**Background**

A firm rents passive upper-body exoskeletons to rehabilitation clinics and workshops. They are unpowered vests that carry part of the weight of the wearer's arms. Each vest passes between many users, is often refitted in a hurry, and is stored and shown on its own stand.

**Goals**

- Lift each upper arm with 67 N when it is level, and lead the load to the hips. A technician can fit weaker support.
- Follow the arm at 180 degrees a second, from hanging to 160 degrees up, 30 degrees across the body and 80 degrees out to the side.
- Give no push while the arm hangs or swings 20 degrees back. The height where support begins must suit both bench and overhead work.
- Guide the forearm while the elbow bends freely through 130 degrees.
- Let the strapped-in wearer switch each side off with that arm down. The switch must never trap a raised arm, and an empty arm that is let go must not fly up unchecked.

**Constraints**

- 150 units a year, at a build cost of no more than EUR 2,800 each.
- Vest and stand together weigh 7.0 kg at most.
- Shoulder joints lie 390 to 520 mm above the middle of the hip belt and about 370 mm apart. Height steps are no coarser than 35 mm. Refitting needs no tools.
- All cloth that touches the body comes off for washing without tools.
- The stand is at most 1.0 m wide, can be carried with the vest on it, and does not tip wherever the arms are left.
- Half a million lifts per arm between overhauls, among dust, sweat and disinfectant. Bearings and screws are standard metric sizes that a rental workshop can buy.

## Design

**What the arm asks of the vest**

The cuff's middle sits 195 mm from the lift axis, so 67 N there needs 67 × 0.195 = 13.1 N m. The vest's own arm parts take about 1.8 N m more, and friction has to be covered. I aim for 16.5 N m with the arm level.

In worn poses the cuff, at its middle notch, stays within about 430 mm of the first pivot at the spine, which gives 67 × 0.43 = 29 N m. I size links and pivots for 39 N m, which leaves room for the arm's own weight.

**Following a shoulder that moves**

1. *Three free upright pivots on each side.* The lift axis must take any position in plan and also any heading, which is three freedoms. One pivot would have to stay above the shoulder joint, which wanders. Two can place the axis but not turn it. Upright pivots don't swing under a weight, so they need no motor, spring or brake.

2. *Links of 192 and 167 mm, then an offset third link.* They rise 79 and 98 mm, so they climb from the middle of the back to the shoulder. The tubes are 6061, 19 by 3.5 mm, and 39 N m bends the plain tube with 39,000 / 566 = 69 MPa. Welding would soften the aged tube, so it is bonded and cross-pinned in sockets.

3. *Two sealed 6901 bearings in each pivot.* In the first two pivots their centres lie 39.5 mm apart, so 39 N m loads each with about 1 kN. The third pivot lies nearer the cuff, and its barrel is 14 mm shorter. A dog in a notch ends each swing.

**Lift that disappears when the arm hangs**

4. *A gas spring, not a coil spring.* The force should stay nearly level: 1,470 to 1,140 N over 32 mm, or 10.3 N/mm. A coil of that rate must be squeezed 1,470 / 10.3 = 143 mm, which is more than the gas spring's whole length of 124 mm.

5. *A cam, not a crank.* A crank is free of torque only at dead centre. The cam has a 75 degree dwell that ends at 18.5 degrees of lift and covers the whole 40 degree backswing. After it comes a 46 mm disc set 12 mm off centre. Its lever is 12.83 mm near level, and 1,285 N × 12.83 mm = 16.5 N m.

6. *Hard rolling parts.* An 18 mm roller of bearing steel runs on needles against a cam of 450 HB steel. The contact pressure is estimated at 950 MPa. A closed 7075 housing and sealed 6902 bearings keep dirt out.

7. *Three zones, 10 degrees apart.* A lever with an index plunger turns the cam, so support begins at 8.5, 18.5 or 28.5 degrees.

8. *A speed-limiting valve in the spring.* At 180 degrees a second the roller moves 12.8 mm × 3.14 = 40 mm/s, and the valve stays open to 45 mm/s. On a runaway arm it holds 50 mm/s, or about 224 degrees a second near level. A rubber buffer ends the travel.

**Switching off without trapping an arm**

9. *A pawl that catches the spring's slider.* The catch meets the pawl only with the arm down. At other lifts the slider's side or skirt blanks the pawl's bore. The two ends of a 2 mm cord, for on and off, hang at the front of the upper arm, and a ball plunger holds either state. There are no other control cords, and no cables or hoses.

10. *0.4 mm of play at the pawl.* Without play, tolerances could stop it entering. The price is that a switched-off arm still feels up to 5 N m over the first 13 degrees past the dwell.

**Fitting many bodies**

11. *A telescopic spine.* A 25 mm tube slides in one of 28.6 mm, with six holes at 20 mm and a snap button. One tube pair for the whole range would be too long for short backs, so a 130 mm extender is added or left out. An M5 clamping lever holds it in the foot, where a bolt would need a key. The lift axis stands 350 to 450 or 480 to 580 mm above the belt's middle.

12. *Cuffs on notched rails.* Nine notches give 80 mm of travel. The forearm strut is free at the elbow, and its band slides 56 mm, because the hinge lies in front of the wearer's elbow.

13. *Aluminium sheet frames.* Carbon laminate would be lighter, but needs moulds and hand work. At 150 a year the cost aim decides for 6061 sheet, 2.5 mm at the back and 3 mm at the hips.

14. *Cloth hung on the frames.* The back panel has pockets for the frame's horns, the belt has zipped pockets for the hip frame's wings, and the cuff lining lies on hook tape. Plain screws and rivets would keep forearm bands and arm straps from the wash, so thumb screws hold them. Each strap's screw stands in a post that is bonded into the shell.

**A light stand that stays up**

15. *Four tube toes.* A 5 mm aluminium disc 0.9 m across would weigh 8.6 kg. Toes of 20 by 1.5 mm tube, reaching 620 mm diagonally forward and 350 mm diagonally back, weigh under 0.5 kg. Two forks hold the upper spine, and a pin shuts each. The handle's legs stand 120 mm apart on centres, since 70 mm would leave only 51 mm for a hand about 90 mm broad. The grip lies above the folded links: level with the right arm's third pivot, 37 mm away on centres, it would have just 37 − 18 − 13 = 6 mm in front of it.

**Making 150 a year**

- Housings, covers, barrels, hubs, rails and struts: milled aluminium, with inside corners that suit a cutter.
- Link tubes: bent soft, then aged, drilled and anodised.
- Pins, posts, shafts, spring tubes and caps: turned. The cam is milled.
- Frames: laser-cut, with edges brushed to 0.3 mm radius because they bear in cloth.
- Carriages, fairleads and rail tips: printed nylon. Runs of 150 to 300 a year don't pay for moulds.
- Cuff shells: polycarbonate sheet, formed hot.
- Cloth and webbing: cut flat and sewn. Only the belt and shoulder pads get steel-rule dies.
- Bought: gas springs, bearings, screws, the foot's clamping lever, dowels, buckles, zips, binding and mesh.

**Assembly and service**

1. Join foot, extender, spine tubes and head.
2. Fit bearings, follower, cam, shaft and pawl in the housing, and close the cover.
3. Screw in the spring tube, insert the spring and compress it with the cap.
4. Add rail, carriage, latch and forearm strut.
5. Fit the third link and zone lever, then the outer and inner links.
6. Rivet the buckle and adjuster tabs to the shells, fix the arm straps with posts and thumb screws, screw on the shells, press in their linings and fix the forearm bands with thumb screws.
7. Set both arms on the spine head, fit both frames and hang the cloth.
8. Proof-load the vest, and pin it to its stand.

For another spring grade, a hexagon key turns the cap off. The spring is slack after 24.5 turns, with 7 still engaged.

**Check against the brief**

- 67 N lift: not shown at the middle cuff notch in the standard zone, where 1.6 N m, under a tenth of the cam's torque, remains for friction, drag and the spring's force tolerance; these have to be measured, and the spring chosen to cover them. Missed at the farthest notch: 13.1 / 0.235 = 56 N. The low zone also loses about 0.6 N m. For both, spring or cam must give a fifth more, 67 × 0.235 + 1.8 + 1.6 + 0.6 = 19.7 N m. At the nearest notch that lifts with (19.7 − 1.8 − 1.6) / 0.155 = 105 N, so short arms then need a weaker spring, and as its cap takes a key, refitting would no longer be free of tools: the cap must then get a ratcheting hand lever, since the rail, 19 mm from its axis, bars a full swing; links, pivots, cam pressure, valve, buffer and the push of a switched-off arm have to be worked out anew.
- Load to the hips: the path is there, through spine and hip frame. Both arms' 190 N down and 115 N back stress that frame with an estimated 100 MPa, where 6061-T6 yields at 240; the spine tubes and fatigue have still to be worked out.
- Weaker support: met by changing the spring.
- 180 degrees a second: to be tested; the valve is open at that speed.
- 160 degrees up: met, the upper stop is at 180.
- 30 degrees across and 80 out: to be tested; with shoulders 370 mm apart the layout gives 33 and 92. Above about 70 degrees out, the limp sleeve touches the shoulder strap.
- No push hanging or 20 degrees back: met, in every zone; the dwell reaches at least 75 − 28.5 = 46.5 degrees back and 8.5 up. From about 30 degrees back the arm must move slightly outward to clear the frame.
- Bench and overhead work: not shown; wearers have to try at both jobs whether starts at 8.5, 18.5 and 28.5 degrees suit, or the zones must lie further apart.
- Elbow 130 degrees: met, 150.
- Switching off: missed for a fully strapped-in wearer, since the other hand must first open its forearm band. Play leaves the 5 N m named above; would the buyer call that off? The cords must run on to pulls that a hand reaches with its band shut; where, has to be tried on wearers.
- Raised arm not trapped: met.
- Runaway arm: to be tested.
- Cost: not costed; parts and labour have to be priced against the EUR 2,800 before release. Sheet frames and printed carriages serve it.
- Mass 7.0 kg: missed. The estimate is 8.15 kg, to be weighed; the aluminium frames are part of the excess. Lighter milled parts and, if need be, carbon frames must save 1.15 kg and whatever the other changes add; strength and cost have to be worked out.
- Shoulder height: met, 350 to 580 mm, with a largest step of 30 mm.
- Refitting without tools: met; a snap button sets the height within each 100 mm range, and the foot's clamping lever lets the extender in and out.
- Washing: met for back panel, belt and cuff linings, and for forearm bands and arm straps, which one thumb screw each lets go. Whether the thumb screws stay tight has to be tested.
- Stand width: met, 0.90 m over the toe caps.
- Carrying: to be tested; the handle's legs leave 120 − 19 = 101 mm for a hand about 90 mm broad, and the grip's underside lies 1,045 − 1,010 = 35 mm above the folded third pivots.
- Tipping: to be tested.
- Half a million lifts: to be tested.
- Dust, sweat and disinfectant: not shown; blackened steel can rust, and some disinfectants crack polycarbonate under load. Finishes and shell material have to be proved with the agents the clinics use, or changed, and housing, rails and pivots tested in dust.
- Standard bearings and screws: met, with 6901, 6902 and HK0810 bearings and screws from M3 to M8.

The model that follows still lacks the stronger spring or cam, the spring cap's hand lever, the longer switch cords and the lighter parts. All of them hold up its release.

design.py (build123d, millimetres) builds the pieces and their assembly, and ends with product, the parts list, where each made piece names the folder of its shop programs. Its other words: bodies: what moves as one, the first standing still; joins: how the copies of a body hold; joints: a tree, each at 0 in the pose drawn; stops: copies that meet at the end of a range; followers: pushed along until they touch; springs: their two ends; cables: drawn only; order: each copy with the way it comes from, and how far; show: about six seconds of the product at work; stands: false if it is held, hung or bolted down; mounted: what a wall, door or bench holds; bends: pressed aside as the other moves; carries: the load of its use; yearly: how many are made in a year; spec: the ratings, loads, sizes and flows of such a product; tools: tool points with their payload. Part 1 of 5:

FILE: design.py
import math
from functools import cache

from build123d import *


# Passive arm-support vest, switched off and stowed on its display stand. Left and right are the wearer's: the left arm is at +x.
# Each side: three free upright pivots, a lift axis that a gas spring drives through a cam, a sliding cuff and a free elbow.

PIVOT_POSE = ((24, -204.5, 169.5), (33, -209, 169.5))  # each link against the one before
LIFT_POSE = (34.5, 27.5)
CUFF_POSE = (0, -10)
ZONE_POSE = 10
PIVOT_RANGE = ((-20, 90), (-210, -10), (-95, 170))  # shoulders 370 apart lift from 33 degrees across the body to 92 out to the side
LIFT_RANGE, LIFT_BACK, ELBOW_RANGE, CUFF_TRAVEL = 180, 40, 150, 80  # the arm rises 180 from plumb, and swings 40 behind it

# Blind threads: drilled and tapped depth
COARSE = {3: 0.5, 4: 0.7, 5: 0.8, 8: 1.25}
BLOCK_THREAD, COVER_THREAD, END_THREAD, TIP_THREAD = (10.5, 9), (11, 9), (13, 11), (10, 8)
PRESS, BEARING_PRESS = 0.03, 0.015  # seats of dowels, and of ball bearings and needle cups (N6), are so much under size
LEAD_IN, BOND = 0.4, 0.1  # the chamfer at a seat's mouth; a bonded socket is so much over size

# Spine
DATUM_Z = 240  # heights count from so far up the stand's post
SPINE_Y = 45  # behind the mesh
# Six holes, with the extender in or left out, set the lift axis 350 to 580 above the belt's middle, or 325 to 555 above it at the hips' sides.
UPPER_D, UPPER_WALL, UPPER_Z, UPPER_L = 28.6, 1.6, 408, 217
LOWER_D, LOWER_WALL, LOWER_Z, LOWER_L = 25, 1.5, 321, 225
EXTENDER_L, EXTENDER_D, EXTENDER_BUTTON = 130, 24, 14  # for a long back; without it the lower tube stands in the foot itself
EXTENDER_WALL, SPIGOT_D, SPIGOT_L = 3.2, 21.7, 45
BUTTON_Z, SPINE_PITCH, SPINE_STEPS = 458, 20, range(-2, 4)
GUIDE_Z, GUIDE_D, GUIDE_SLOT, GUIDE_THREAD = 470, 5, 5.2, 4
GUIDE_NUT_D, GUIDE_NUT_L, GUIDE_ROD_X = 21.8, 9, -6.8
BLOCK = [(-20, -24, 3), (20, -24, 3), (20, 19, 14), (-20, 19, 14)]
BLOCK_FRONT, BLOCK_BACK = BLOCK[0][1], BLOCK[2][1]
BLOCK_H, BLOCK_SOCKET, TUBE_PLAY, BLOCK_SLIT = 34, 31, 0.1, 2
FOOT = [(26, -22, 2), (26, -9, 6), (12, BLOCK_BACK, 12)]
FOOT_H, FOOT_SOCKET, FOOT_BOLT, FOOT_HOLLOW, FOOT_SCREWS = 50, 26, 13, 20, (40, 38)
FRAME_SCREWS = (27, 21)
HEAD_Z, HEAD_X, HEAD_Y = 560, 32.5, 22  # top of the spine head, and its barrels from the spine
HEAD_FRONT, HEAD_BACK, HEAD_NOSE, HEAD_SLIT = -23, 23, 13, 3
HEAD_WEB = [(HEAD_NOSE, HEAD_FRONT, 1), (HEAD_NOSE, -12, 4.2), (36, 11), (30, HEAD_BACK)]
PINCH_SCREWS = [(HEAD_NOSE, -18.2, z) for z in (-6, -19)]
INSIDE_R = 4.2  # milled inside corners

# Links and free pivots
LINKS = [(192, 79, 66.5), (167, 98, 55)]  # inner and outer: length, rise, and height of the first knee
LINK_KNEE = 45  # the second knee, from the next pivot
# No weld lies in the load's way: the tubes, aged to T6 after bending, are bonded and pinned in sockets. 39 N m stress them with 70 MPa.
LINK_D, LINK_WALL, LINK_BEND_R = 19, 3.5, 38
LINK_SOCKET, HUB_SOCKET, BOSS_SOCKET = (14, 24, 18.5, 38), (8, 14, 18, 28), (40, 46, 50, 60)  # from the axis: floor, cross pin, start of the round ferrule, mouth
FERRULE_WALL = 2.5
BARREL_D, BARREL_H, BARREL_BORE, CROWN_D, CROWN_H = 32, 50, 22, 36, 25
TOP_SHORT = 14  # the third pivot bears least, and is so much shorter
PIVOT_BEARING = (12, 15.8, 24, 6)  # 6901-2RS: bore, inner ring, outside, width
BEARING_SPAN, SEAT_LEAD = 39.5, 24.3
PIN_SEAT, PIN_SHANK_D, PIN_SHANK_L, CROSS_PIN_Z, CROSS_PIN_D = 2, 13, 24, 18, 3
PIN_RELIEF = (0.6, 0.3)  # undercuts DIN 509 E at the flange, radius and depth: 39 N m give 270 MPa there, 475 with the notch, in steel of 1250
PIN_HOLLOW, SHAFT_HOLLOW = (8, 12), (9, -26)  # diameter and end
DOG_R, DOG_H, DOG_ANGLE, DOG_CORNER = (12.5, 17.5), 8, 60, 1.6  # a pivot's stop: 30 N m press it with 76 MPa
COLLAR_GAP, COLLAR_ROOT, COLLAR_TOP, COLLAR_NECK, COLLAR_BORE = 1, 12.1, 11, 24, 17
RING_CORD, RING_GROOVE, CAP_RING, PLUG_RING = 1.5, (1.2, 2), (31.5, 5), (21.5, 2)  # groove's depth and width; each O-ring's bore and height
HUB_D, HUB_TOP = 24, 32.5
THIRD_D, THIRD_WALL, THIRD_BEND_R, THIRD_Z, THIRD_KNEE = 16, 4, 32, 21, 40
LIFT_AXIS = (118, -40, -12)  # forward, outward and up from the top of the third barrel, which so passes behind the back frame in a sideways lift

# Actuator: x forward, y up the arm, z toward the arm
CASE = [(42, 42, 36), (-42, 42, 36), (-42, -68, 4), (24, -68, 2), (42, -26, 30)]
CASE_END, CASE_BACK = CASE[2][1], CASE[2][0]
SOCKET_W, SOCKET_END, SOCKET_Z, SOCKET_THREAD = 34, -102, 15, 18
CAM_ROOM = 73
SPLIT_Z, SKIN_Z, GUIDE_FLOOR_Z, RIB_Z, FACE_Z = 6, 9, 10, 13, 19
CHANNEL_W, LIP_D, SEAT_MOUTH, COVER_BORE, RAIL_BED = 28.2, 24, 30, 20, 1.5
COVER_SCREWS = [(-29, 29), (29, 29), (-35, -30), (22, -57), (-35, -48)]
MAIN_BEARING = (15, 19.2, 28, 7)  # 6902-2RS
CAM_D, CAM_W, CAM_THROW, CAM_HEX = 46, 10, 12, 16
CAM_DEAD = 18.5  # the lift at which assistance begins, in the standard zone
FLAT_PLAY = 0.1  # the shaft's hexagon and square are so much under size across their flats
END_FLOAT = 0.3  # of the shaft in the housing's bearing, and of the boss on the shaft
CAM_DWELL, CAM_HOLES = 75, [(21, 0, 18), (13, -19, 14)]  # no torque while the arm hangs or swings back; the holes lighten the lobe
ROLLER_D, ROLLER_PIN_D, ROLLER_PIN_L = 18, 8, 18  # HK0810
SLIDER_W, SLIDER_T, SLIDER_TOP, SLIDER_HEEL, SLIDER_FORK, CATCH_Y, CATCH_D = 20, 19.6, 7, -22, (11, 10), -16, 7
SLIDER_FOOT, SKIRT_T = -41, 9  # the skirt blanks the pawl's bore over the whole stroke
LINER_T, LINER_ENDS, LINER_PEG, LINER_PEGS = 4, (-19.5, 5.5), 3, [(-14, -6.8), (-14, 6.8)]
GAS_D, GAS_L, GAS_ROD_D, GAS_STROKE, GAS_SEAT = 19, 91, 10, 32, -184.5  # 124 long; 24.5 of its stroke are used
TUBE_D, TUBE_BORE, TUBE_THREAD, TUBE_PITCH, TUBE_SPIGOT, TUBE_NECK = 26, 19.3, 24, 1, 16, 2  # M24 x 1
TUBE_RELIEF, CAP_RELIEF, CAP_D, CAP_DEEP, CAP_FLOOR, CAP_KEY = 22.6, 24.4, 27.6, 33, 3.5, 8
TUBE_ALLOWANCE = 0.1  # the cap turns under the spring's load, on hard-anodised, greased threads: the tube's are cut so much under size for the coats
PAWL_D, PAWL_TIP_D, PAWL_TIP, PAWL_TRAVEL, PAWL_EYE, DETENT_X = 8, 6, -10.6, 4.5, 41, -35
PAWL_BLEND, PAWL_ROOT = 2, 1  # radii behind the tip and in the neck
CATCH_PLAY = 0.4  # the dwell lifts the slider so far off the pawl; cam, bores and play take 0.2 of it at worst
PAWL_Y = CATCH_Y - CAM_THROW - (CAM_D + ROLLER_D + CATCH_D - PAWL_TIP_D) / 2 + CATCH_PLAY
GROOVE_R, GROOVE_ROOT = 2, 3.3
TETHERS, TETHER_Z, TETHER_HOLE = [(-86, 36, -105), (-76, 48, -125)], 15.5, (3.2, 4.4)  # on and off: the hole across the housing, and where the pull hangs
FAIRLEAD, FAIRLEAD_EYE, FAIRLEAD_T, FAIRLEAD_SCREWS = (-62, -63), (10, 6), 4, [(-24, -39), (-35, -39)]
FAIRLEAD_ARM = [(-19, -33, 3), (-19, -45, 3), (-46, -45, 6), (-57, -56, 8), (-57, -66), (-67, -66), (-67, -50, 12), (-52, -33, 12)]
GROOVES = [PAWL_TIP - DETENT_X + k * PAWL_TRAVEL for k in (0, 1)]
COVER_DOWEL_L, COVER_DOWELS = 16, [(-24, PAWL_Y + 4.5), (28, -32)]  # the first also ends the pawl's travel
DOWEL_SLOT_L, DOWEL_SLOT_W = 4, 3.05  # the second stands in a slot of the cover, which points at the first
BOSS_Z, BOSS_W, BOSS_D, BOSS_DISC, ZONE_BUSH = -19.5, 22, 84, 12, (17, 20)
BOSS_POCKET = (23, 41, 8)  # a ring that lightens the disc
ARC_R, ARC_W, ARC_DEEP, LIFT_STOP_D, LIFT_STOP_L, LIFT_STOP_SUNK = 31, 16, 10, 10, 16, 7.5
BUFFER_W, BUFFER_ARC = 12, 76  # the upper stop, with room to bulge in its slot
STOP_LOBE, BUFFER_LOBE = [(-17, -11, 6), (-26, -20, 8), (-26, -32, 8), (-17, -41, 6)], [(17, -33, 6), (35, -17, 8), (35, -6, 4), (17, -2, 6)]  # on the cover
ZONE_R, ZONE_STEP, ZONE_PIN_D, ZONE_PULL, ZONE_THREAD = 36, 10, 4, 5, (8, 0.75)
ZONE_STOP_R, ZONE_STOP_D, ZONE_STOP_SUNK, LEVER_T, LEVER_SQUARE = 18, 5, 12, 6, 10

# Bought units of spine and actuator
SNAP_BUTTON_D = 8  # button diameter
SNAP_BUTTON_N = 1  # buttons: 1, or 2 opposite each other
SNAP_BUTTON_STAND = (4, 6)  # button's top above the inner tube, in the spine and in the extender
SNAP_BUTTON_W = 10  # width of the spring
SNAP_BUTTON_T = 0.6  # thickness of the spring
SNAP_BUTTON_LONG = 48  # length along the tube
NEEDLE_BEARING_BORE = 8  # shaft diameter, inside the needles
NEEDLE_BEARING_OD = 12  # outside diameter, once pressed in
NEEDLE_BEARING_L = 10  # width
NEEDLE_BEARING_NEEDLE = 1.5  # needle diameter
NEEDLE_BEARING_N = 15  # needles
NEEDLE_BEARING_WALL = 0.5  # cup wall
BALL_PLUNGER_D = 4  # thread, M
BALL_PLUNGER_L = 9  # body length, without the nose
BALL_PLUNGER_NOSE = 2.5  # ball diameter
BALL_PLUNGER_S = 0.8  # stroke; the nose stands out as far
BALL_PLUNGER_SLOT = 0.6  # screwdriver slot's width; 0 with a hexagon socket
BALL_PLUNGER_HEX = 0  # hexagon socket across flats; 0 with a slot
BALL_PLUNGER_DEEP = 0.7  # depth of the slot or socket

# Rail, cuff and forearm
RAIL_W, RAIL_T, RAIL_TOP, RAIL_END, RAIL_BEVEL, TIP_L = 25, 8, -18, -316, 1, 8
RAIL_SCREWS, TIP_SEAT, TIP_TONGUE = (-28, -58), 5.5, 2.5
RAIL_GROOVE, RAIL_GROOVES = (-6, 9.5, 5.5), [(-66, -125), (-137, -200), (-266, -302)]  # in the back: edges and depth; ends. It is solid at the notches that the cuff twists
NOTCH_Y, NOTCH_PITCH, NOTCH_W, NOTCH_DEEP, NOTCH_LEAN = -252, 10, 4, 5, 13  # the flanks push straight at the latch's pivot, so no load lifts it
CARRIAGE_TOP, CARRIAGE_END, CARRIAGE_T, RAIL_PLAY = -174, -259, 17, 0.25
LATCH_PIVOT, LATCH_SPRING_Y, LATCH_SEAT, LATCH_SPRING_L, LATCH_CLEAR, LATCH_SWING = (-17, -228), -210, -23, 8.5, 6.8, 9
LATCH_COIL = (5, 0.5)  # outside diameter and wire
LATCH_GRIP, LATCH_GRIP_R = [(-27, -210 + k * 3.5) for k in (-1, 0, 1)], 1.7  # grooves for the thumb
BRACKET_SCREWS, BRACKET_T, BRACKET_PAD_T, NUT_SEAT = [(24, -226), (24, -246)], 6, 13, -1
CUFF_AXIS, CUFF_LEAN, SADDLE_TURN, SADDLE_R, SHELL_SCREWS = (51, -240, 92), 8, 135, 49, (25, 42)
SADDLE_ENDS, SADDLE_LIP = (17, 49), (36, 5)  # the lip reaches under the arm's weight: length and thickness
ELBOW, ELBOW_LEAN, ELBOW_STOP_R, ELBOW_STOP_D, ELBOW_THREAD = (90, -240), -6, 20, 6, 8
STRUT_T, STRUT_EYE_T, STRUT_EYE_D, STRUT_BORE, STRUT_HOLE = 4, 8.8, 20, 12, (-4, -194)
STRUT = [(-22, 22, 21), (22, 22, 21), (25, -44, 30), (22, -75, 2), (16, -75, 2), (16.5, -64, 2.2), (11, -64, 2.2), (10, -123, 2.2), (16, -123, 2.2), (17, -109, 2), (23, -109, 2),
         (23, -125, 2), (12, -130, 3), (11, -211, 15), (-21, -211, 15), (-21, -186, 6), (-25, -130, 20), (-24, -52, 20), (-29, -36, 3), (-17, -21, 6), (-22, -10, 4)]
STRUT_SLOTS, STRUT_SLOT_W = [((0, -63), (1, -119)), ((-16, -63), (-16, -119))], 6.5
STRUT_WINDOWS = [[(-7, -26, 2), (5, -26, 2), (1, -47, 2), (-11, -47, 2)], [(12, -50, 2), (18, -50, 2), (17.5, -58, 2), (11.5, -58, 2)]]
STRUT_RIB, STRUT_RIB_T = [(-13, -24.5, 2), (13, -24.5, 3), (7, -56, 4), (-19, -56, 4), (-22, -38, 4)], 7  # stands round the upper window
BRACKET = [(16, -217, 5), (60, -222, 30), (107, -222, 17), (107, -258, 17), (58, -251, 20), (34, -258, 2), (31, -253, 2), (16, -254, 4)]

# Stand
STAND_Y = 197
POST_D, POST_WALL, POST_L = 38, 1.5, DATUM_Z + 195
POST_EDGE = 0.5  # the chamfer on its sawn ends
BASE_T, BASE_D = 5, 100  # the plate that ties the toes to the post
TOE_D, TOE_WALL, TOE_CHAMFER, TOE_COPE = 20, 1.5, 0.8, POST_D + 0.1
TOE_REACH, TOE_HEADINGS = (620, 350), ((-45, -135), (45, 135))  # front and rear, from the post's axis: the stand stays up wherever the arms swing
TOE_CAP_HEAD, TOE_CAP_DEEP, TOE_CAP_SKIN = 3, 20, 1.8  # the bought cap for 20 mm tube: its end, its length over the tube and its wall
RISER_D, RISER_WALL, RISER_Z, STAND_PIN_Z, STAND_PIN_D = 34, 1.5, 130, 165, 5
FORK_T, FORK_W, FORK_TIP = 8, 44, 22.5  # cradle and steady
STEADY_Z, STEADY_RELIEF = 436, 10  # on the upper spine, clear of guide screw and snap button at every setting
GATE_Y, GATE_D, GATE_PULL = -17.1, 5, 70  # a pin shuts each fork in front of the spine, so the vest tips neither way
GATE_RING, GATE_GROOVE = (3.5, 1), (-4.4, -3)  # the O-ring that keeps it in: bore and cord
LEG_D, LEG_WALL, LEG_X, GRIP_D, GRIP_L, GRIP_Z = 19, 1.5, 60, 26, 144, 818  # a hand's breadth between the legs, and the grip above the folded links
GRIP_BORE = 20

# Sewn goods. Patterns are corners (x, y, radius) of the flat cloth, x along the way it wraps.
# Pads are cut from foam that is sold laminated with its lining; bindings are tape, folded over the edges and stitched through. All webbing is cut straight.
PAD_T, FACING_T, WEB_T, BINDING_W, TAPE_T, HOOK_T = 5, 1, 1.2, 5.5, 0.5, 2
BELT_PAD_T, BAND_PAD_T, SHELL_T, PATCH_T = 5, 4, 2.5, 1.5
PLY, NECK, NECK_R, HEM_EYE, BAR_EYE = WEB_T + 0.1, 60, 1.8, 5.4, 6  # webbing that is turned back: from ply to ply, the neck behind an eye, and an empty and a filled eye's thickness
PIPING_FOOT, PIPING_WEB, PIPING_BEAD, PIPING_Z = (7, 0.6), 1.4, 4.4, 3.6  # corded: the sliders hook 1.1 under each side of its bead
SEAM = (1, 0.25)  # a line of stitches: width and depth
FACE, BELT_FACE = PAD_T + FACING_T, BELT_PAD_T + FACING_T
PANEL = [(88, 397, 25), (98, 520, 300), (118, 700, 300), (128, 745, 100), (151, 814, 19), (59, 834, 22), (33, 772, 42)]
PANEL_PATCH = [(48, 840), (48, 783, 8), (70, 773), (160, 745), (160, 840)]
MESH_HOLE, MESH_PITCH = (3.5, 7.5), (5, 9)
MESH_FIELD = [(62, 410), (47, 450), (47, 560), (72, 660), (72, 774), (40, 774), (30, 765), (14, 758)]  # where the straps leave it free
FRAME_EDGE = 0.3  # both frames bear in cloth pockets, so their cut edges are brushed to this radius
FRAME_Z, FRAME_T, FRAME_KNEES, FRAME_BEND_R = 611, 2.5, ((745, 660), (530, 447)), 30  # between each pair of knees it comes forward to the mesh
HORN_POCKET = [(48, 840), (48, 772, 8), (160, 772), (160, 840)]
HEM_FLAP, HEM_FLAP_AT, HEM_HOOK, HEM_HOOK_Z = (46, 42), (43, 418.5), (40, 25), 424
FRAME = [(82, 403, 20), (80, 510, 15), (100, 524, 6), (127, 524, 10), (128, 565, 35), (108, 590, 20), (111, 700, 200), (121.8, 746, 100), (143, 809.5, 14), (68, 826, 12), (72, 745, 100), (48, 652, 24)]
FRAME_WINDOW, EAR_HOLE, LABEL = (64, 66, 487), (110, 542, 12), (66, 33, 562)
STRAP_Y, STRAP_Z, STRAP_LEAN = -48, 700, 40  # the shoulder straps hang plumb below here
STRAP = [(-104, 64, 16), (-104, 125, 16), (36, 126, 300), (156, 103, 300), (259, 97, 85), (308, 144, 100), (340, 186, 22), (372, 158, 24), (329, 55, 110), (201, 27, 200), (46, 61, 300)]
PIPING_LINE = [(25, 87), (81, 81), (166, 59), (228, 56), (276, 66), (308, 88)]
STRAP_STITCHES = [[(25, 97), (81, 91), (166, 69), (228, 66), (272, 76), (296, 92)], [(27, 68), (27, 119)], [(278, 110), (321, 78)]]
STRAP_SEAM, STRAP_TAB, STRAP_TAB_L, HANGER_AT, SLIDER_AT = 23, (302, 104, 48), 42, (-77, 95), (0.74, 0.635)
CHEST_L, CHEST_FOLD, CHEST_LAP, CHEST_TAIL, CHEST_KEEPERS = (42, 252), 27, 56, 110, (168, 192)
BELT_Z, BELT_FLARE, BELT_BENDS = 185, 11, [(30, 35, 150), (136, 55, 140), (285, 70, 55)]
BELT = [(70, -56, 300), (195, -24, 400), (295, 14, 300), (385, 31, 200), (448, 47, 30), (430, 128, 38), (345, 114, 300), (255, 87, 400), (125, 54, 400)]
LUMBAR_T, LUMBAR = 3, [(75, -49, 200), (165, -26, 15), (152, 50, 15), (110, 47, 200)]
LUMBAR_WINDOWS, LUMBAR_WINDOW_D = [(-96, 4), (96, 4)], 40  # inside each pocket
LUMBAR_POCKET = [(66, -55, 14), (176, -29, 6), (176, 66, 6), (125, 53.5, 150), (60, 53.5, 10)]
POCKET_WAY = [(0, -14), (163.1, -14), (163.1, 80), (0, 80)]  # the frame's wings go in from above, past an open zip
POCKET_ZIP, ZIP_SLIDER = [(48, 47.4), (126, 47.4, 150), (163, 56.4), (163, 62.5), (125, 53.4, 150), (48, 53.4)], (54, 50.4)
POCKET_SEAMS = [((70, -44), (64.5, 44)), ((170, -24), (170, 58))]
BELT_SEAMS = [[(222, -6), (203, 66)], [(222, 1), (295, 27), (380, 44), (428, 56)], [(208, 61), (258, 74), (348, 100), (416, 110)]]  # across each wing, and along its edges
BELT_LOCK, BELT_TAB_L, BELT_LOCK_LIFT, BELT_WEB_L, BELT_LAP, BELT_TAIL = (352, 65, 5), 40, 2, 106, 60, 200
BELT_PLEAT = [(56, 49, 4, 54), (84.5, -58.5, 4, 19)]
SIDE_WEB_AT, SIDE_WEB_L, SIDE_WEB_TAIL = (190, 6), 396, 60  # buckles to the shoulder strap
CUFF = [(-116, 44, 12), (-96, 14, 25), (20, 8, 200), (120, -2, 150), (192, 12, 45), (221, 45, 20), (219, 92, 14), (126, 56, 26), (105, 118, 100), (87, 176, 60), (86, 204, 12),
        (55, 184, 25), (12, 196, 25), (6, 280, 60), (-20, 308, 40), (-73, 308, 18), (-73, 116, 16), (-116, 100, 12)]
SLEEVE = [(-90, 120), (30, 178), (30, 330), (-90, 330)]  # the part of the cuff's pattern that is the black shoulder sleeve
QUILTING = [((-66, 288), (0, 200)), ((-66, 243), (-8, 166)), ((-66, 198), (-27, 148))]
SHELL = [(-35, 17, 8), (38, 14, 8), (46, 45, 8), (84, 45, 12), (88, 112, 100), (78, 180, 12), (25, 178, 20), (6, 204, 14), (-13, 204, 10), (-13, 150, 10), (-35, 135, 15)]
SHELL_HOOK, SHELL_HOOK_Y = (14, 84, 50), 85  # hook and loop tape, in a window of the facing: the cloth peels out of the shell for washing
RIVET_D, RIVET_HEAD, RIVET_SET, RIVET_HOLE, RIVET_WASHER, RIVET_EDGE = 5, (9, 1.5), (7.5, 3.5), 5.2, (5.3, 15, 1.6), 12  # every rivet goes through two plies and a washer
THUMB_THREAD, THUMB_HEAD = 4, (16, 3.5)  # thumb screws let arm straps and forearm bands go for washing; the head's diameter and height
CUFF_LOCK, CUFF_TAB_X, CUFF_WEB_L, CUFF_WEB_TAIL, CUFF_CORNER_R = (56, 110, -34), 24, 142, 45, 4
CUFF_STRAP_AT, CUFF_KEEPER = (98, 24, 12), (184, 42)
CUFF_STRAP_L, CUFF_FOLDS, CUFF_SEAMS = 290, (24, 27), [((172, 52), (172, 67)), ((176, 53), (176, 68))]
CUFF_HOOK = (-106, -42, 25, 57)  # on the far flap: ends, width and height
ARM_STRAP_W, ARM_STRAP_AT = 38, (78, 157.8, -23)  # on the cuff's pattern: x, y, heading
BUCKLE_TAB_AT, BUCKLE_TAB_L = (0, 190, 191), 70  # its rivet, and from there to the buckle's bar
ANCHOR_AT, ANCHOR_ENDS, ANCHOR_RUN, ANCHOR_HANG = (58, 168), (26, 86), 26.2, -94  # each strap swivels on a post, so far before its pattern's origin; the open one's heading
ARM_STRAP_OUTER = [(19, -19, 6), (117, -19, 10), (131, -13, 3), (131, 13, 3), (117, 19, 10), (19, 19, 6)]
ARM_STRAP_INNER = [(70, -19, 6), (255, -19, 6), (255, 19, 6), (70, 19, 6)]
ARM_LINING_T, ARM_WEB, ARM_KEEPERS, ARM_STITCH, ARM_CLAMP, ARM_TAIL = 2, (92, 266), (94, 249), (106, 126, 20), 178, 18
ARM_BENDS = [(16, -53.5, 45, 19), (78.5, -83, 64, -18.5), (214, -90, 16, 15)]  # of the shut strap
LET_OUT = 25  # the open strap is let out: its plug and inner pad go so far, the clamp on its tail twice as far
BAND_W, BAND_ENDS, BAND_LEAN, BAND_DROOP, BAND_TAB = 48, (-92, 293), (12, 4), 30, 205
BAND_AT, BAND_HANGER, BAND_HOOK = (40, -2), (-7, 58, 20), (-72, 28, 38)  # the hook tape: middle, length and width


def outline(corners, inset=0):
    """A flat face through corners (x, y, radius), set in by inset all round. A radius shrinks to what its sides allow."""
    points = [Vector(c[0], c[1]) for c in corners]
    sides = [b - a for a, b in zip(points, points[1:] + points[:1])]
    ways = [side.normalized() for side in sides]
    turns = [math.atan2(ways[i - 1].cross(way).Z, ways[i - 1].dot(way)) for i, way in enumerate(ways)]
    legs = [(c[2] if len(c) > 2 else 0) * math.tan(abs(turn) / 2) for c, turn in zip(corners, turns)]
    room = [min(1, (side.length - 0.5) / max(a + b, 1e-6)) for side, a, b in zip(sides, legs, legs[1:] + legs[:1])]
    left, runs = math.copysign(1, sum(turns)) * inset, []
    for i, (point, turn) in enumerate(zip(points, turns)):
        before, after = ways[i - 1], ways[i]
        point = point + Vector(0, 0, 1).cross(before + after).normalized() * (left / math.cos(turn / 2))
        leg = legs[i] * min(room[i - 1], room[i]) - left * math.tan(turn / 2)
        if legs[i] and leg > 0.1:
            crown = point + (after - before).normalized() * (leg * math.tan(abs(turn) / 4))
            runs.append((point - before * leg, crown, point + after * leg))
        else:
            runs.append((point,))
    with BuildSketch() as flat:
        with BuildLine():
            for run, following in zip(runs, runs[1:] + runs[:1]):
                if len(run) > 1:
                    ThreePointArc(*run)
                Line(run[-1], following[0])
        make_face()
    face = flat.face()
    return face if face.normal_at().Z > 0 else -face


class Drape:
    """The surface that flat stock follows. Each bend is (x where it starts, angle, radius, skew of its line); a positive angle folds up."""

    def __init__(self, *bends, place=Location()):
        self.bends = [(*bend, 0)[:4] for bend in bends]
        self.lines = [Location((x, 0), skew) for x, _, _, skew in self.bends]
        self.spans = [math.radians(abs(angle)) * radius for _, angle, radius, _ in self.bends]
        self.flats = [Location()]
        for k, span in enumerate(self.spans):
            self.flats.append(self.rolled(k, span))
        home = place * self.at(0, 0).inverse()
        self.flats = [home * flat for flat in self.flats]

    def rolled(self, k, run):
        """Where the flat lies when it has rolled so far into bend k."""
        radius = math.copysign(self.bends[k][2], self.bends[k][1])
        return self.flats[k] * self.lines[k] * Pos(0, 0, radius) * Rot(0, -math.degrees(run / radius), 0) * Pos(-run, 0, -radius) * self.lines[k].inverse()

    def at(self, x, y, height=0):
        """The place of a point of the flat, with z square to the cloth."""
        for k, (line, span) in enumerate(zip(self.lines, self.spans)):
            run = (line.inverse() * Pos(x, y)).position.X
            if run < span:
                return self.rolled(k, max(run, 0)) * Pos(x, y, height)
        return self.flats[-1] * Pos(x, y, height)

    def lay(self, pattern, height):
        """The pattern laid on the surface, at a height above it."""
        rest, laid = pattern.faces(), []

        def cut_off(line):
            nonlocal rest
            knife = Plane(line * Rot(0, 90, 0))
            parts = [part for face in rest for part in face.split(knife, Keep.ALL)]
            rest = [part for part in parts if knife.to_local_coords(part.center(CenterOf.MASS)).Z > 0]
            return [part for part in parts if part not in rest]

        for k, (_, angle, radius, _) in enumerate(self.bends):
            laid += [self.flats[k] * Pos(0, 0, height) * face for face in cut_off(self.lines[k])]
            count = math.ceil(abs(angle) / 100)
            step = self.spans[k] / count
            for j in range(count):
                middle = self.lines[k] * Pos((j + 0.5) * step, 0)
                for face in cut_off(middle * Pos(step / 2, 0)):
                    laid.append(self.rolled(k, (j + 0.5) * step) * middle * on_drum(middle.inverse() * face, math.copysign(radius, angle), height))
        laid += [self.flats[-1] * Pos(0, 0, height) * face for face in rest]
        return laid


def backward(bends):
    """The same bends, with x turned round."""
    return [(-x - math.radians(abs(angle)) * radius / polar(1, skew)[0], angle, radius, -skew) for x, angle, radius, skew in reversed(Drape(*bends).bends)]


def turned_back(leg, bar, thickness, side):
    """Webbing turns round a bar at x and comes back over its leg (side 1) or under it. Gives the bends of this end, and which of its points lies on an x of the leg."""
    eye, neck, (cos, sin) = (thickness - WEB_T) / 2, math.radians(NECK), polar(1, NECK)
    run = (2 * eye - PLY - (eye + NECK_R) * (1 - cos)) / sin
    dip = bar + (math.pi + neck) * eye + run
    origin = Vector(dip + neck * NECK_R + bar - (eye + NECK_R) * sin - run * cos, 0)
    back = backward(leg)

    def over(x):
        point = origin - (x, 0)
        for start, angle, radius, skew in back:
            passed = min(max(polar(-x - start, skew)[0] / radius, 0), math.radians(abs(angle)))
            point -= polar(side * math.copysign(PLY, angle) * passed, skew)
        return point

    bends = [(bar, side * (180 + NECK), eye), (dip, -side * NECK, NECK_R)]
    for start, angle, radius, skew in back:
        point = over(-start)
        bends.append((point.X + point.Y * math.tan(math.radians(skew)), -angle, radius - side * math.copysign(PLY, angle), skew))
    return bends, over


class Tape(Drape):
    """The middle of straight webbing that lies on z = 0. Its first and its last end may turn round a bar (x, the eye's thickness, side) and come back as far as start or end;
    a first end that hangs free has the bends of tail."""

    def __init__(self, width, start, end, *bends, first=None, last=None, tail=None):
        plain = lambda x: Vector(x, 0)
        before, under = turned_back(backward(tail or bends), -first[0], *first[1:]) if first else ([], plain)
        after, over = turned_back(bends, *last) if last else ([], plain)
        super().__init__(*backward(before), *bends, *after, place=Pos(0, 0, WEB_T / 2))
        self.plies = [lambda x: Vector(-under(-x).X, under(-x).Y)] * bool(first) + [plain] + [over] * bool(last)
        self.width, self.ends = width, (self.plies[0](start).X, self.plies[-1](end).X)
        if tail:
            del self.plies[0]

    def through(self, x):
        """Where a needle or a punch at x meets each ply, on the flat pattern."""
        return [ply(x) for ply in self.plies if self.ends[0] < ply(x).X < self.ends[1]]

    def under(self, x):
        return self.at(x, 0, -WEB_T / 2)


def on_drum(face, radius, height):
    """A flat face rolled onto a drum that touches it along the y axis."""
    drum = radius - height

    def seen(wire):
        edges = []
        for edge in wire.edges():
            run = edge @ 1 - edge @ 0
            count = 1 if edge.geom_type == GeomType.LINE and min(abs(run.X), abs(run.Y)) < 1e-6 else 6 + int(edge.length / 8)
            points = [(drum * math.sin(p.X / radius), p.Y, radius) for p in edge.positions([i / count for i in range(count + 1)])]
            edges.append(Edge.make_spline(points) if count > 1 else Edge.make_line(*points))
        return Wire(edges)

    box = face.bounding_box()
    arc = Edge.make_three_point_arc(*[(drum * math.sin(a), box.min.Y - 1, radius - drum * math.cos(a)) for a in (-1, 0, 1)])
    shadow = Face(seen(face.outer_wire()), [seen(wire) for wire in face.inner_wires()])
    rolled = (Face.extrude(arc, (0, box.size.Y + 2, 0)) & Solid.extrude(shadow, (0, 0, -1.1 * drum))).face()
    return rolled if rolled.normal_at().Z > 0 else -rolled


def cut(pattern, thickness, drape=Drape(), height=0, seams=(), seam_side=1):
    """A piece cut from flat stock and laid on a drape, with its seams sunk into one face. It keeps its flat pattern for the cutting table."""
    layers = [(drape.lay(pattern, height), thickness, Mode.ADD)]
    layers += [(drape.lay(trace(seam, SEAM[0]), height + thickness * (seam_side > 0) - SEAM[1]), 2 * SEAM[1], Mode.SUBTRACT) for seam in seams]
    with BuildPart() as piece:
        for faces, amount, mode in layers:
            if drape.bends:
                thicken(faces, amount=amount, mode=mode)
            else:
                extrude(faces, amount=amount, dir=(0, 0, 1), mode=mode)
    piece.part.flat = {"pattern": pattern, "thickness": thickness, "drape": drape, "height": height, "seams": seams, "seam_side": seam_side, "hand": 1}
    return piece.part


def other_hand(left):
    with BuildPart() as right:
        add(left)
        mirror(about=Plane.XZ, mode=Mode.REPLACE)
    if hasattr(left, "flat"):
        right.part.flat = left.flat | {"hand": -1}
    return right.part


def whole(half):
    """Both halves of a pattern that is symmetric about its y axis."""
    return half + [(-x, *rest) for x, *rest in reversed(half)]


def strip(start, end, width, radius=0):
    return [(start, -width / 2, radius), (end, -width / 2, radius), (end, width / 2, radius), (start, width / 2, radius)]


def box_stitch(start, end, width):
    a, b, c, d = [corner[:2] for corner in strip(start, end, width)]
    return [Edge.make_line(*ends) for ends in ((a, b), (b, c), (c, d), (d, a), (a, c), (b, d))]


def webbing(tape, tacks=(), boxes=(), rivets=(), seam_side=1):
    """A length of webbing with bar tacks, box stitches (middle, length) and rivet holes through all of its plies."""
    across = tape.width - 5
    seams = [Edge.make_line(spot - (0, across / 2), spot + (0, across / 2)) for x in tacks for spot in tape.through(x)]
    seams += [Pos(spot) * seam for x, length in boxes for spot in tape.through(x) for seam in box_stitch(-length / 2, length / 2, across)]
    pattern = outline(strip(*tape.ends, tape.width))
    for x in rivets:
        pattern -= punched(tape.through(x), RIVET_HOLE)
    return cut(pattern, WEB_T, tape, -WEB_T / 2, seams, seam_side)


def border(corners, outer=0, inner=BINDING_W):
    """What lies between two insets of a pattern's edge."""
    return outline(corners, outer) - outline(corners, inner)


def stitches(corners):
    return border(corners, BINDING_W - 2 * SEAM[0], BINDING_W - SEAM[0])


def binding(corners, thickness, drape):
    """Tape folded over the edge of so thick a panel, with its line of stitches on both faces."""
    layers = [(border(corners), -TAPE_T, thickness + 2 * TAPE_T), (border(corners, TAPE_T, BINDING_W + 1), 0, thickness)]
    layers += [(stitches(corners), height - SEAM[1], 2 * SEAM[1]) for height in (-TAPE_T, thickness + TAPE_T)]
    fold, *rooms = [cut(pattern, amount, drape, height) for pattern, height, amount in layers]
    with BuildPart() as tape:
        add(fold)
        add(rooms, mode=Mode.SUBTRACT)
    return tape.part


def half_section(corners):
    """A turned piece's section, from corners (radius, z)."""
    return Plane.XZ * outline(corners)


def shortened(corners, by):
    """A pivot's section with its lower end drawn up."""
    return [(r, z + by * (z <= -BEARING_SPAN), *radius) for r, z, *radius in corners]


def polar(radius, angle):
    return radius * math.cos(math.radians(angle)), radius * math.sin(math.radians(angle))


def sector(inner, outer, angle):
    """Part of a ring, about the x axis, with its inner corners rounded."""
    with BuildSketch() as plan:
        with BuildLine():
            arcs = [CenterArc((0, 0), inner, -angle / 2, angle), CenterArc((0, 0), outer, -angle / 2, angle)]
            for end in (0, 1):
                Line(arcs[0] @ end, arcs[1] @ end)
        make_face()
        fillet(plan.vertices().sort_by_distance((0, 0, 0))[:2], DOG_CORNER)
    face = plan.face()
    return face if face.normal_at().Z > 0 else -face


def drilled(d, depth, tap=0, thread=0):
    """The room of a blind hole down from z = 0, with the drill's point, tapped or reamed to a larger size at its mouth."""
    mouth = [(d / 2, -thread), (tap / 2, -thread), (tap / 2, 0)] if tap else [(d / 2, 0)]
    return Solid.revolve(half_section([(0, 0), (0, -depth - 0.3 * d), (d / 2, -depth), *mouth]), 360, Axis.Z)


def tapped(size, depth, thread):
    return drilled(size - COARSE[size], depth, size, thread)


def seat(d, depth):
    """The room of a flat-floored bore down from z = 0, with its lead-in."""
    return Solid.revolve(half_section([(0, 0), (0, -depth), (d / 2, -depth), (d / 2, -LEAD_IN), (d / 2 + LEAD_IN, 0)]), 360, Axis.Z)


def dowel_hole(d, sunk):
    """The dowel stops on a flat floor; the reamer ends 0.5 above it."""
    reamed, core = (d - PRESS) / 2, d / 2 - 0.1
    return Solid.revolve(half_section([(0, 0), (0, -sunk), (core, -sunk), (core, 0.5 - sunk), (reamed, 0.5 - sunk), (reamed, -LEAD_IN), (reamed + LEAD_IN, 0)]), 360, Axis.Z)


def mirrored(place, flip="Y"):
    """The same place on the right side, for a piece that is symmetric, or mirrored, along its own axis flip."""
    plane = Plane(place)
    origin, x, z = (Vector(-v.X, v.Y, v.Z) for v in (plane.origin, plane.x_dir, plane.z_dir))
    return Plane(origin, -x if flip == "X" else x, -z if flip == "Z" else z).location


def pair(frames, *places, flip="Y"):
    """Places in the left frame, then the same in the right one."""
    places = places or [Location()]
    return [frames[0] * place for place in places] + [mirrored(frames[1] * place, flip) for place in places]


def downhill(place):
    """The place, turned about its z axis until its x axis points as far down as it can."""
    normal = Plane(place).z_dir
    return Plane(place.position, normal * normal.Z - Vector(0, 0, 1), normal).location


UP, DOWN = (Align.CENTER, Align.CENTER, Align.MIN), (Align.CENTER, Align.CENTER, Align.MAX)
FRONT, BACK, SIDE, OVER = Rot(90, 0, 0), Rot(-90, 0, 0), Rot(0, 90, 0), Rot(180, 0, 0)  # z toward -y, +y, +x, -z

# Worked out from the sizes
BLOCK_Z, FOOT_Z = UPPER_Z + UPPER_L - BLOCK_SOCKET, LOWER_Z - EXTENDER_L + FOOT_SOCKET
FRAME_Y = SPINE_Y + BLOCK_FRONT
BUTTON_HOLES = [BUTTON_Z - UPPER_Z + k * SPINE_PITCH for k in SPINE_STEPS]
GUIDE_ENDS = [GUIDE_Z - UPPER_Z + SPINE_STEPS[k] * SPINE_PITCH for k in (0, -1)]
BLOCK_HOLES, FOOT_HOLES = ([(i * wide / 2, (height + j * high) / 2) for i in (-1, 1) for j in (-1, 1)] for (wide, high), height in ((FRAME_SCREWS, BLOCK_H), (FOOT_SCREWS, FOOT_H)))
FRAME_BLOCK = (BLOCK, BLOCK_H, UPPER_D, BLOCK_SOCKET, BLOCK_H / 2, BLOCK_HOLES)
SPINE_FOOT = (whole(FOOT), FOOT_H, LOWER_D, FOOT_SOCKET, FOOT_BOLT, FOOT_HOLES, FOOT_HOLLOW)
THIRD_Y = LIFT_AXIS[1] - BOSS_Z + BOSS_W / 2
THIRD_HEADING = math.degrees(math.atan2(THIRD_Y, THIRD_KNEE))
THIRD_FALL = math.degrees(math.atan2(THIRD_Z - LIFT_AXIS[2], LIFT_AXIS[0] - THIRD_KNEE))
CAM_TURN = CAM_DEAD - 90 - CUFF_LEAN + THIRD_FALL  # the lobe, from the zone lever's line
CAM_BORE = [(*polar(CAM_HEX / math.sqrt(3), 30 + 60 * k - CAM_TURN), 1.6) for k in range(6)]
LUG_END = polar(BOSS_SOCKET[0], 180 - THIRD_FALL)
THIRD_PATH = [(*polar(HUB_SOCKET[0], THIRD_HEADING), THIRD_Z), (THIRD_KNEE, THIRD_Y, THIRD_Z), (LIFT_AXIS[0] + LUG_END[0], THIRD_Y, LIFT_AXIS[2] + LUG_END[1])]
THIRD_PINS = [Rot(0, 0, THIRD_HEADING) * Pos(HUB_SOCKET[1], 0, THIRD_Z) * FRONT, Pos(LIFT_AXIS[0], THIRD_Y, LIFT_AXIS[2]) * Rot(0, THIRD_FALL, 0) * Pos(-BOSS_SOCKET[1], 0)]
FOOT_PIN, BARREL_PIN = Pos(0, 0, CROSS_PIN_Z) * FRONT, Pos(-LINK_SOCKET[1], 0, -CROWN_H / 2) * FRONT
HUB_PIN, BOSS_PIN = Pos(HUB_SOCKET[1], 0, THIRD_Z) * FRONT, Pos(-BOSS_SOCKET[1], 0, -BOSS_W / 2) * FRONT
DOWEL_LINE = Vector(COVER_DOWELS[1]) - Vector(COVER_DOWELS[0])
DOWEL_HEADING = math.degrees(math.atan2(DOWEL_LINE.Y, DOWEL_LINE.X))
STOP_ANGLE = math.degrees(math.asin(LIFT_STOP_D / 2 / ARC_R))
PAD_ANGLE = (LIFT_BACK + LIFT_RANGE + BUFFER_ARC) / 2 + STOP_ANGLE
LIFT_STOP = polar(ARC_R, CUFF_LEAN - THIRD_FALL + LIFT_BACK + STOP_ANGLE - PAD_ANGLE)
BUFFER_ANGLES = [PAD_ANGLE - BUFFER_ARC, PAD_ANGLE - BUFFER_ARC / 2, PAD_ANGLE + math.degrees((ARC_W - BUFFER_W) / 2 / ARC_R)]
ZONE_HOLES = [polar(ZONE_R, 180 + k * ZONE_STEP) for k in (-1, 0, 1)]
HEAD_DOG = sum(PIVOT_RANGE[0]) / 2
STOP_TURNS = [dog - sum(limits) / 2 for dog, limits in zip((HEAD_DOG, 180, 180), PIVOT_RANGE)]
LEVER_Z = BOSS_Z - BOSS_W - END_FLOAT
SHAFT_END = LEVER_Z - LEVER_T + 0.2
RAIL_Z = FACE_Z + RAIL_T / 2
NOTCHES = [NOTCH_Y + y for y in range(-CUFF_TRAVEL // 2, CUFF_TRAVEL // 2 + 1, NOTCH_PITCH)]
RAIL_STOP_Y = CARRIAGE_TOP + CUFF_TRAVEL / 2 + 2.75
ELBOW_STOP = Vector(ELBOW) - polar(ELBOW_STOP_R, ELBOW_LEAN)
FORK_Z = BLOCK_Z - FORK_T
OUTER_PAD_Z, INNER_PAD_Z = WEB_T / 2, -WEB_T / 2 - FACE
BAND_TRAVEL = STRUT_SLOTS[1][0][1] - STRUT_SLOTS[1][1][1]
ON_FRAME = Rot(0, 0, 90) * Pos(0, -FRAME_Z)  # from the panel's pattern to the frame's
LUMBAR_HOLES = [(x, FOOT_Z - z - BELT_Z) for x, z in FOOT_HOLES]
SHELL_HOLES = [(0, y) for y in SHELL_SCREWS]

# Sections of the turned pieces
SEAT_R = (PIVOT_BEARING[2] - BEARING_PRESS) / 2
BARREL_ROOM = [(BARREL_BORE / 2, -PIVOT_BEARING[3]), (SEAT_R, -PIVOT_BEARING[3]), (SEAT_R, -0.5), (SEAT_LEAD / 2, -0.5), (SEAT_LEAD / 2, 0), (0, 0),
               (0, -BARREL_H), (12.5, -BARREL_H), (SEAT_R, 0.5 - BARREL_H), (SEAT_R, -BEARING_SPAN), (BARREL_BORE / 2, -BEARING_SPAN)]
PIN_END, PIN_TOP, SHANK_R = 0.2 - BEARING_SPAN - PIVOT_BEARING[3], PIN_SEAT + PIN_SHANK_L, PIN_SHANK_D / 2 - 0.02
PIN_R, SHAFT_R = ((bearing[0] - 0.01) / 2 for bearing in (PIVOT_BEARING, MAIN_BEARING))  # ground to g6
UNDERCUT = [(0, 2.5), (PIN_RELIEF[1], 1.4), (PIN_RELIEF[1], 0, PIN_RELIEF[0])]  # depth, and distance from the flange
CAP_GROOVE, PLUG_GROOVE = ([z + k * RING_GROOVE[1] / 2 for k in (-1, 1)] for _, z in (CAP_RING, PLUG_RING))
CAP_ROOT, PLUG_ROOT = BARREL_D / 2 + RING_GROOVE[0], PIVOT_BEARING[2] / 2 - RING_GROOVE[0]
BARREL_CAP = [(0, -2), (20, -2, 4), (20, 19, 1.5), (16.5, 19), (16.1, 18), (16.1, CAP_GROOVE[1]), *[(CAP_ROOT, z) for z in CAP_GROOVE[::-1]], (16.1, CAP_GROOVE[0]), (16.1, 0), (0, 0)]
BARREL_PLUG = [(0, -3), (CROWN_D / 2, -3, 1.2), (CROWN_D / 2, 0), (11.9, 0), (11.9, PLUG_GROOVE[0]), *[(PLUG_ROOT, z) for z in PLUG_GROOVE], (11.9, PLUG_GROOVE[1]), (11.9, 4.2), (8.5, 4.2), (8.5, 0),
               (0, 0)]  # its rim stands out for the fingers
COLLAR = [(COLLAR_BORE / 2, COLLAR_GAP), (DOG_R[1], COLLAR_GAP), (DOG_R[1], COLLAR_TOP, 1), (HUB_D / 2, COLLAR_TOP), (HUB_D / 2, COLLAR_NECK, 1), ((LINK_D + BOND) / 2 + LEAD_IN, COLLAR_NECK),
          ((LINK_D + BOND) / 2, COLLAR_NECK - LEAD_IN), ((LINK_D + BOND) / 2, PIN_SEAT), (COLLAR_BORE / 2, PIN_SEAT)]
EXTENDER_BORE = LOWER_D - 2 * EXTENDER_WALL
EXTENDER = [(EXTENDER_BORE / 2, 0), (LOWER_D / 2, 0), (LOWER_D / 2, FOOT_SOCKET), (EXTENDER_D / 2, FOOT_SOCKET + 2), (EXTENDER_D / 2, EXTENDER_L), (SPIGOT_D / 2, EXTENDER_L),
            (SPIGOT_D / 2, EXTENDER_L + SPIGOT_L - 1), (SPIGOT_D / 2 - LEAD_IN, EXTENDER_L + SPIGOT_L), (EXTENDER_BORE / 2, EXTENDER_L + SPIGOT_L)]
GUIDE_NUT = [(0, -GUIDE_NUT_L / 2), (GUIDE_NUT_D / 2, -GUIDE_NUT_L / 2), (GUIDE_NUT_D / 2, GUIDE_NUT_L / 2), (0, GUIDE_NUT_L / 2)]
SHAFT = [(0, SHAFT_END), (6.5, SHAFT_END), (6.9, SHAFT_END + 0.4), (6.9, LEVER_Z), (SHAFT_R, LEVER_Z), (SHAFT_R, -GUIDE_FLOOR_Z), (9.5, -GUIDE_FLOOR_Z), (9.5, -CAM_W / 2), (8.8, -CAM_W / 2),
         (8.8, CAM_W / 2 - 0.6), (8.4, CAM_W / 2 - 0.2), (SHAFT_R, CAM_W / 2 - 0.2), (SHAFT_R, 16.5), (7, 17), (0, 17)]
PAWL_R, PAWL_NECK = PAWL_D / 2 - 0.03, (5.8, 12, 14.8 + PAWL_TRAVEL)
PAWL = [(0, 0), (2.5, 0), (PAWL_TIP_D / 2, 0.8), (PAWL_TIP_D / 2, 7.8, PAWL_BLEND), (PAWL_R, 8.8), (PAWL_R, PAWL_NECK[1]), *[(PAWL_NECK[0] / 2, z) for z in PAWL_NECK[1:]], (PAWL_R, PAWL_NECK[2]),
        (PAWL_R, PAWL_EYE - 4, 0.8), (6, PAWL_EYE - 4), (6, PAWL_EYE + 4, 1.5), (0, PAWL_EYE + 4)]
TUBE_L = SOCKET_END - GAS_SEAT + TUBE_SPIGOT

TUBE_ENDS = (CAP_DEEP + TUBE_NECK + 0.5, TUBE_SPIGOT)  # threaded for the cap and for the housing
SPIGOTS = [[(TUBE_BORE / 2, 0.4), (TUBE_BORE / 2 + 0.4, 0), (11.3, 0), (TUBE_THREAD / 2, 0.7), (TUBE_THREAD / 2, length - TUBE_NECK), (TUBE_RELIEF / 2, length - TUBE_NECK),
            (TUBE_RELIEF / 2, length), (TUBE_D / 2, length)] for length in TUBE_ENDS]
SPRING_TUBE = SPIGOTS[0] + [(r, TUBE_L - z) for r, z in reversed(SPIGOTS[1])]
SPRING_CAP = [(0, -CAP_FLOOR), (CAP_D / 2 - 1, -CAP_FLOOR), (CAP_D / 2, 1 - CAP_FLOOR), (CAP_D / 2, CAP_DEEP - LEAD_IN), (CAP_D / 2 - LEAD_IN, CAP_DEEP), (TUBE_THREAD / 2 + LEAD_IN, CAP_DEEP),
              (TUBE_THREAD / 2, CAP_DEEP - LEAD_IN), (TUBE_THREAD / 2, 2), (CAP_RELIEF / 2, 2), (CAP_RELIEF / 2, 0), (0, 0)]
POST_END = [(POST_D / 2 - POST_WALL, 0), (POST_D / 2 - POST_EDGE, 0), (POST_D / 2, POST_EDGE)]
POST = POST_END + [(r, POST_L - z) for r, z in reversed(POST_END)]
GRIP = [(GRIP_BORE / 2, -GRIP_L / 2), (GRIP_D / 2, -GRIP_L / 2, 2), (GRIP_D / 2, GRIP_L / 2, 2), (GRIP_BORE / 2, GRIP_L / 2)]
GATE_PIN = [(0, -FORK_W - 2), (GATE_D / 2 - 0.7, -FORK_W - 2), (GATE_D / 2, -FORK_W), (GATE_D / 2, GATE_GROOVE[0]), *[(GATE_RING[0] / 2, z) for z in GATE_GROOVE], (GATE_D / 2, GATE_GROOVE[1]),
            (GATE_D / 2, 0), (5, 0), (5, 14, 1.5), (0, 14)]
RUNNER_R, RUNNER_L = STRUT_SLOT_W / 2 - 0.1, STRUT_T + 0.3
BAND_RUNNER = [(2, 0), (RUNNER_R, 0), (RUNNER_R, RUNNER_L), (5.5, RUNNER_L), (5.5, RUNNER_L + 2, 1), (2, RUNNER_L + 2)]

# Bought buckles: width, thickness, length closed, socket's length, slot, bar, wall, mouth
BUCKLES = {20: (26, 7.5, 42, 27, 3.2, 2.8, 1.3, 5), 25: (31, 8, 49, 31, 3.5, 3.2, 1.4, 6), 38: (47, 10, 90, 62, 5, 5, 1.5, 9)}
LOCK_T, LOCK_PITCH, SLIDER_BAR = 8, 10, 13
PINCH = 2 * WEB_T - 0.1  # a locking bar stands so high over two plies
CLAMP_L, CLAMP_WALL, CLAMP_PIVOT, CLAMP_PIN_D = 16, 1.2, (3, 0, 5.4), 2.4


def socket_bar(width):
    _, _, _, socket, _, bar, _, _ = BUCKLES[width]
    return socket - bar / 2


def plug_bar(width, adjusts=True):
    """The bar that the webbing goes round: the inner one, where it adjusts."""
    _, _, length, socket, slot, bar, _, _ = BUCKLES[width]
    return length - socket - bar / 2 - adjusts * (bar + slot)


def shell_corner(x):
    """Webbing leaves the cuff adjuster's plane and meets the shell at an x of its pattern: the bend between them, and the whole run."""
    turn, skew = abs(x - CUFF_LOCK[0]) / CUFF_R, -CUFF_LOCK[2]
    leg = (SHELL_R - CUFF_CORNER_R) * math.tan(turn / 2) / polar(1, skew)[0]
    return (leg, -math.degrees(turn), CUFF_CORNER_R, skew), 2 * leg + turn * CUFF_CORNER_R / polar(1, skew)[0]


# Drapes
FRAME_LEANS = [way * math.degrees(math.asin((FRAME_Y - FRAME_T) / (high - low))) for (high, low), ways in zip(FRAME_KNEES, ((-1, 1), (1, -1))) for way in ways]
FRAME_DRAPE = Drape(*[(FRAME_Z - knee - FRAME_BEND_R * math.radians(abs(lean)) / 2, lean, FRAME_BEND_R) for knee, lean in zip(sum(FRAME_KNEES, ()), FRAME_LEANS)])
STRAP_DRAPE = Drape((-77, -STRAP_LEAN, 110))
HANGER = STRAP_DRAPE.at(*HANGER_AT, FACE) * Rot(0, 0, 180)
HANGER_RUN = (HANGER.position.Z - STRAP_Y - FACING_T - PATCH_T - WEB_T - 1.5 - polar(1.5, STRAP_LEAN)[0]) / polar(1, STRAP_LEAN)[1]
HANGER_DRAPE = Drape((HANGER_RUN, STRAP_LEAN - 180, 1.5))
STRAP_TAB_TAPE = Tape(20, -STRAP_TAB_L, -STRAP_TAB_L, last=(0, BUCKLES[20][1], 1))
LONG_CHEST_TAPE = Tape(20, CHEST_LAP, CHEST_L[1] - CHEST_TAIL, (CHEST_FOLD, 180, 3.2, 44), first=(0, BAR_EYE, 1), last=(CHEST_L[1], BAR_EYE, 1))
SHORT_CHEST_TAPE = Tape(20, CHEST_L[0] - 5, 9, (17, -80, 4, -44), first=(0, BAR_EYE, 1), last=(CHEST_L[0], BUCKLES[20][1], -1))
BELT_DRAPE = Drape(*[(-x - math.radians(angle) * r / math.cos(math.radians(BELT_FLARE)), -angle, r, -BELT_FLARE) for x, angle, r in reversed(BELT_BENDS)],
                   *[(x, -angle, r, BELT_FLARE) for x, angle, r in BELT_BENDS])
BELT_TAB_TAPE = Tape(38, -BELT_TAB_L, -BELT_TAB_L, (-45, -30, BELT_BENDS[2][2] + BELT_FACE + WEB_T / 2, BELT_FLARE - BELT_LOCK[2]), last=(0, LOCK_T, 1))
BELT_TAPE = Tape(38, BELT_TAIL, BELT_WEB_L - BELT_LAP, *BELT_PLEAT, first=(0, LOCK_T, 1), last=(BELT_WEB_L, BUCKLES[38][1], -1), tail=[(36, 180, 4.8, 54), (112, -4, 200)])
SIDE_TAPE = Tape(20, 0, SIDE_WEB_L - SIDE_WEB_TAIL, (30, -9, 100), last=(SIDE_WEB_L, BAR_EYE, 1))
CUFF_DRAPE = Drape((-108, -48, 40), (-54, -60, 40), (12, -100, 44), (98, -124, 52))
(CUFF_X, CUFF_TURN, CUFF_R, _), (FLAP_X, FLAP_TURN, FLAP_R, _) = CUFF_DRAPE.bends[2:]
SHELL_R, SHELL_END = CUFF_R + FACE + SHELL_T + WEB_T / 2, CUFF_X - math.radians(CUFF_TURN) * CUFF_R
(TAB_CORNER, TAB_RUN), (WEB_CORNER, WEB_RUN) = shell_corner(CUFF_TAB_X), shell_corner(SHELL_END)
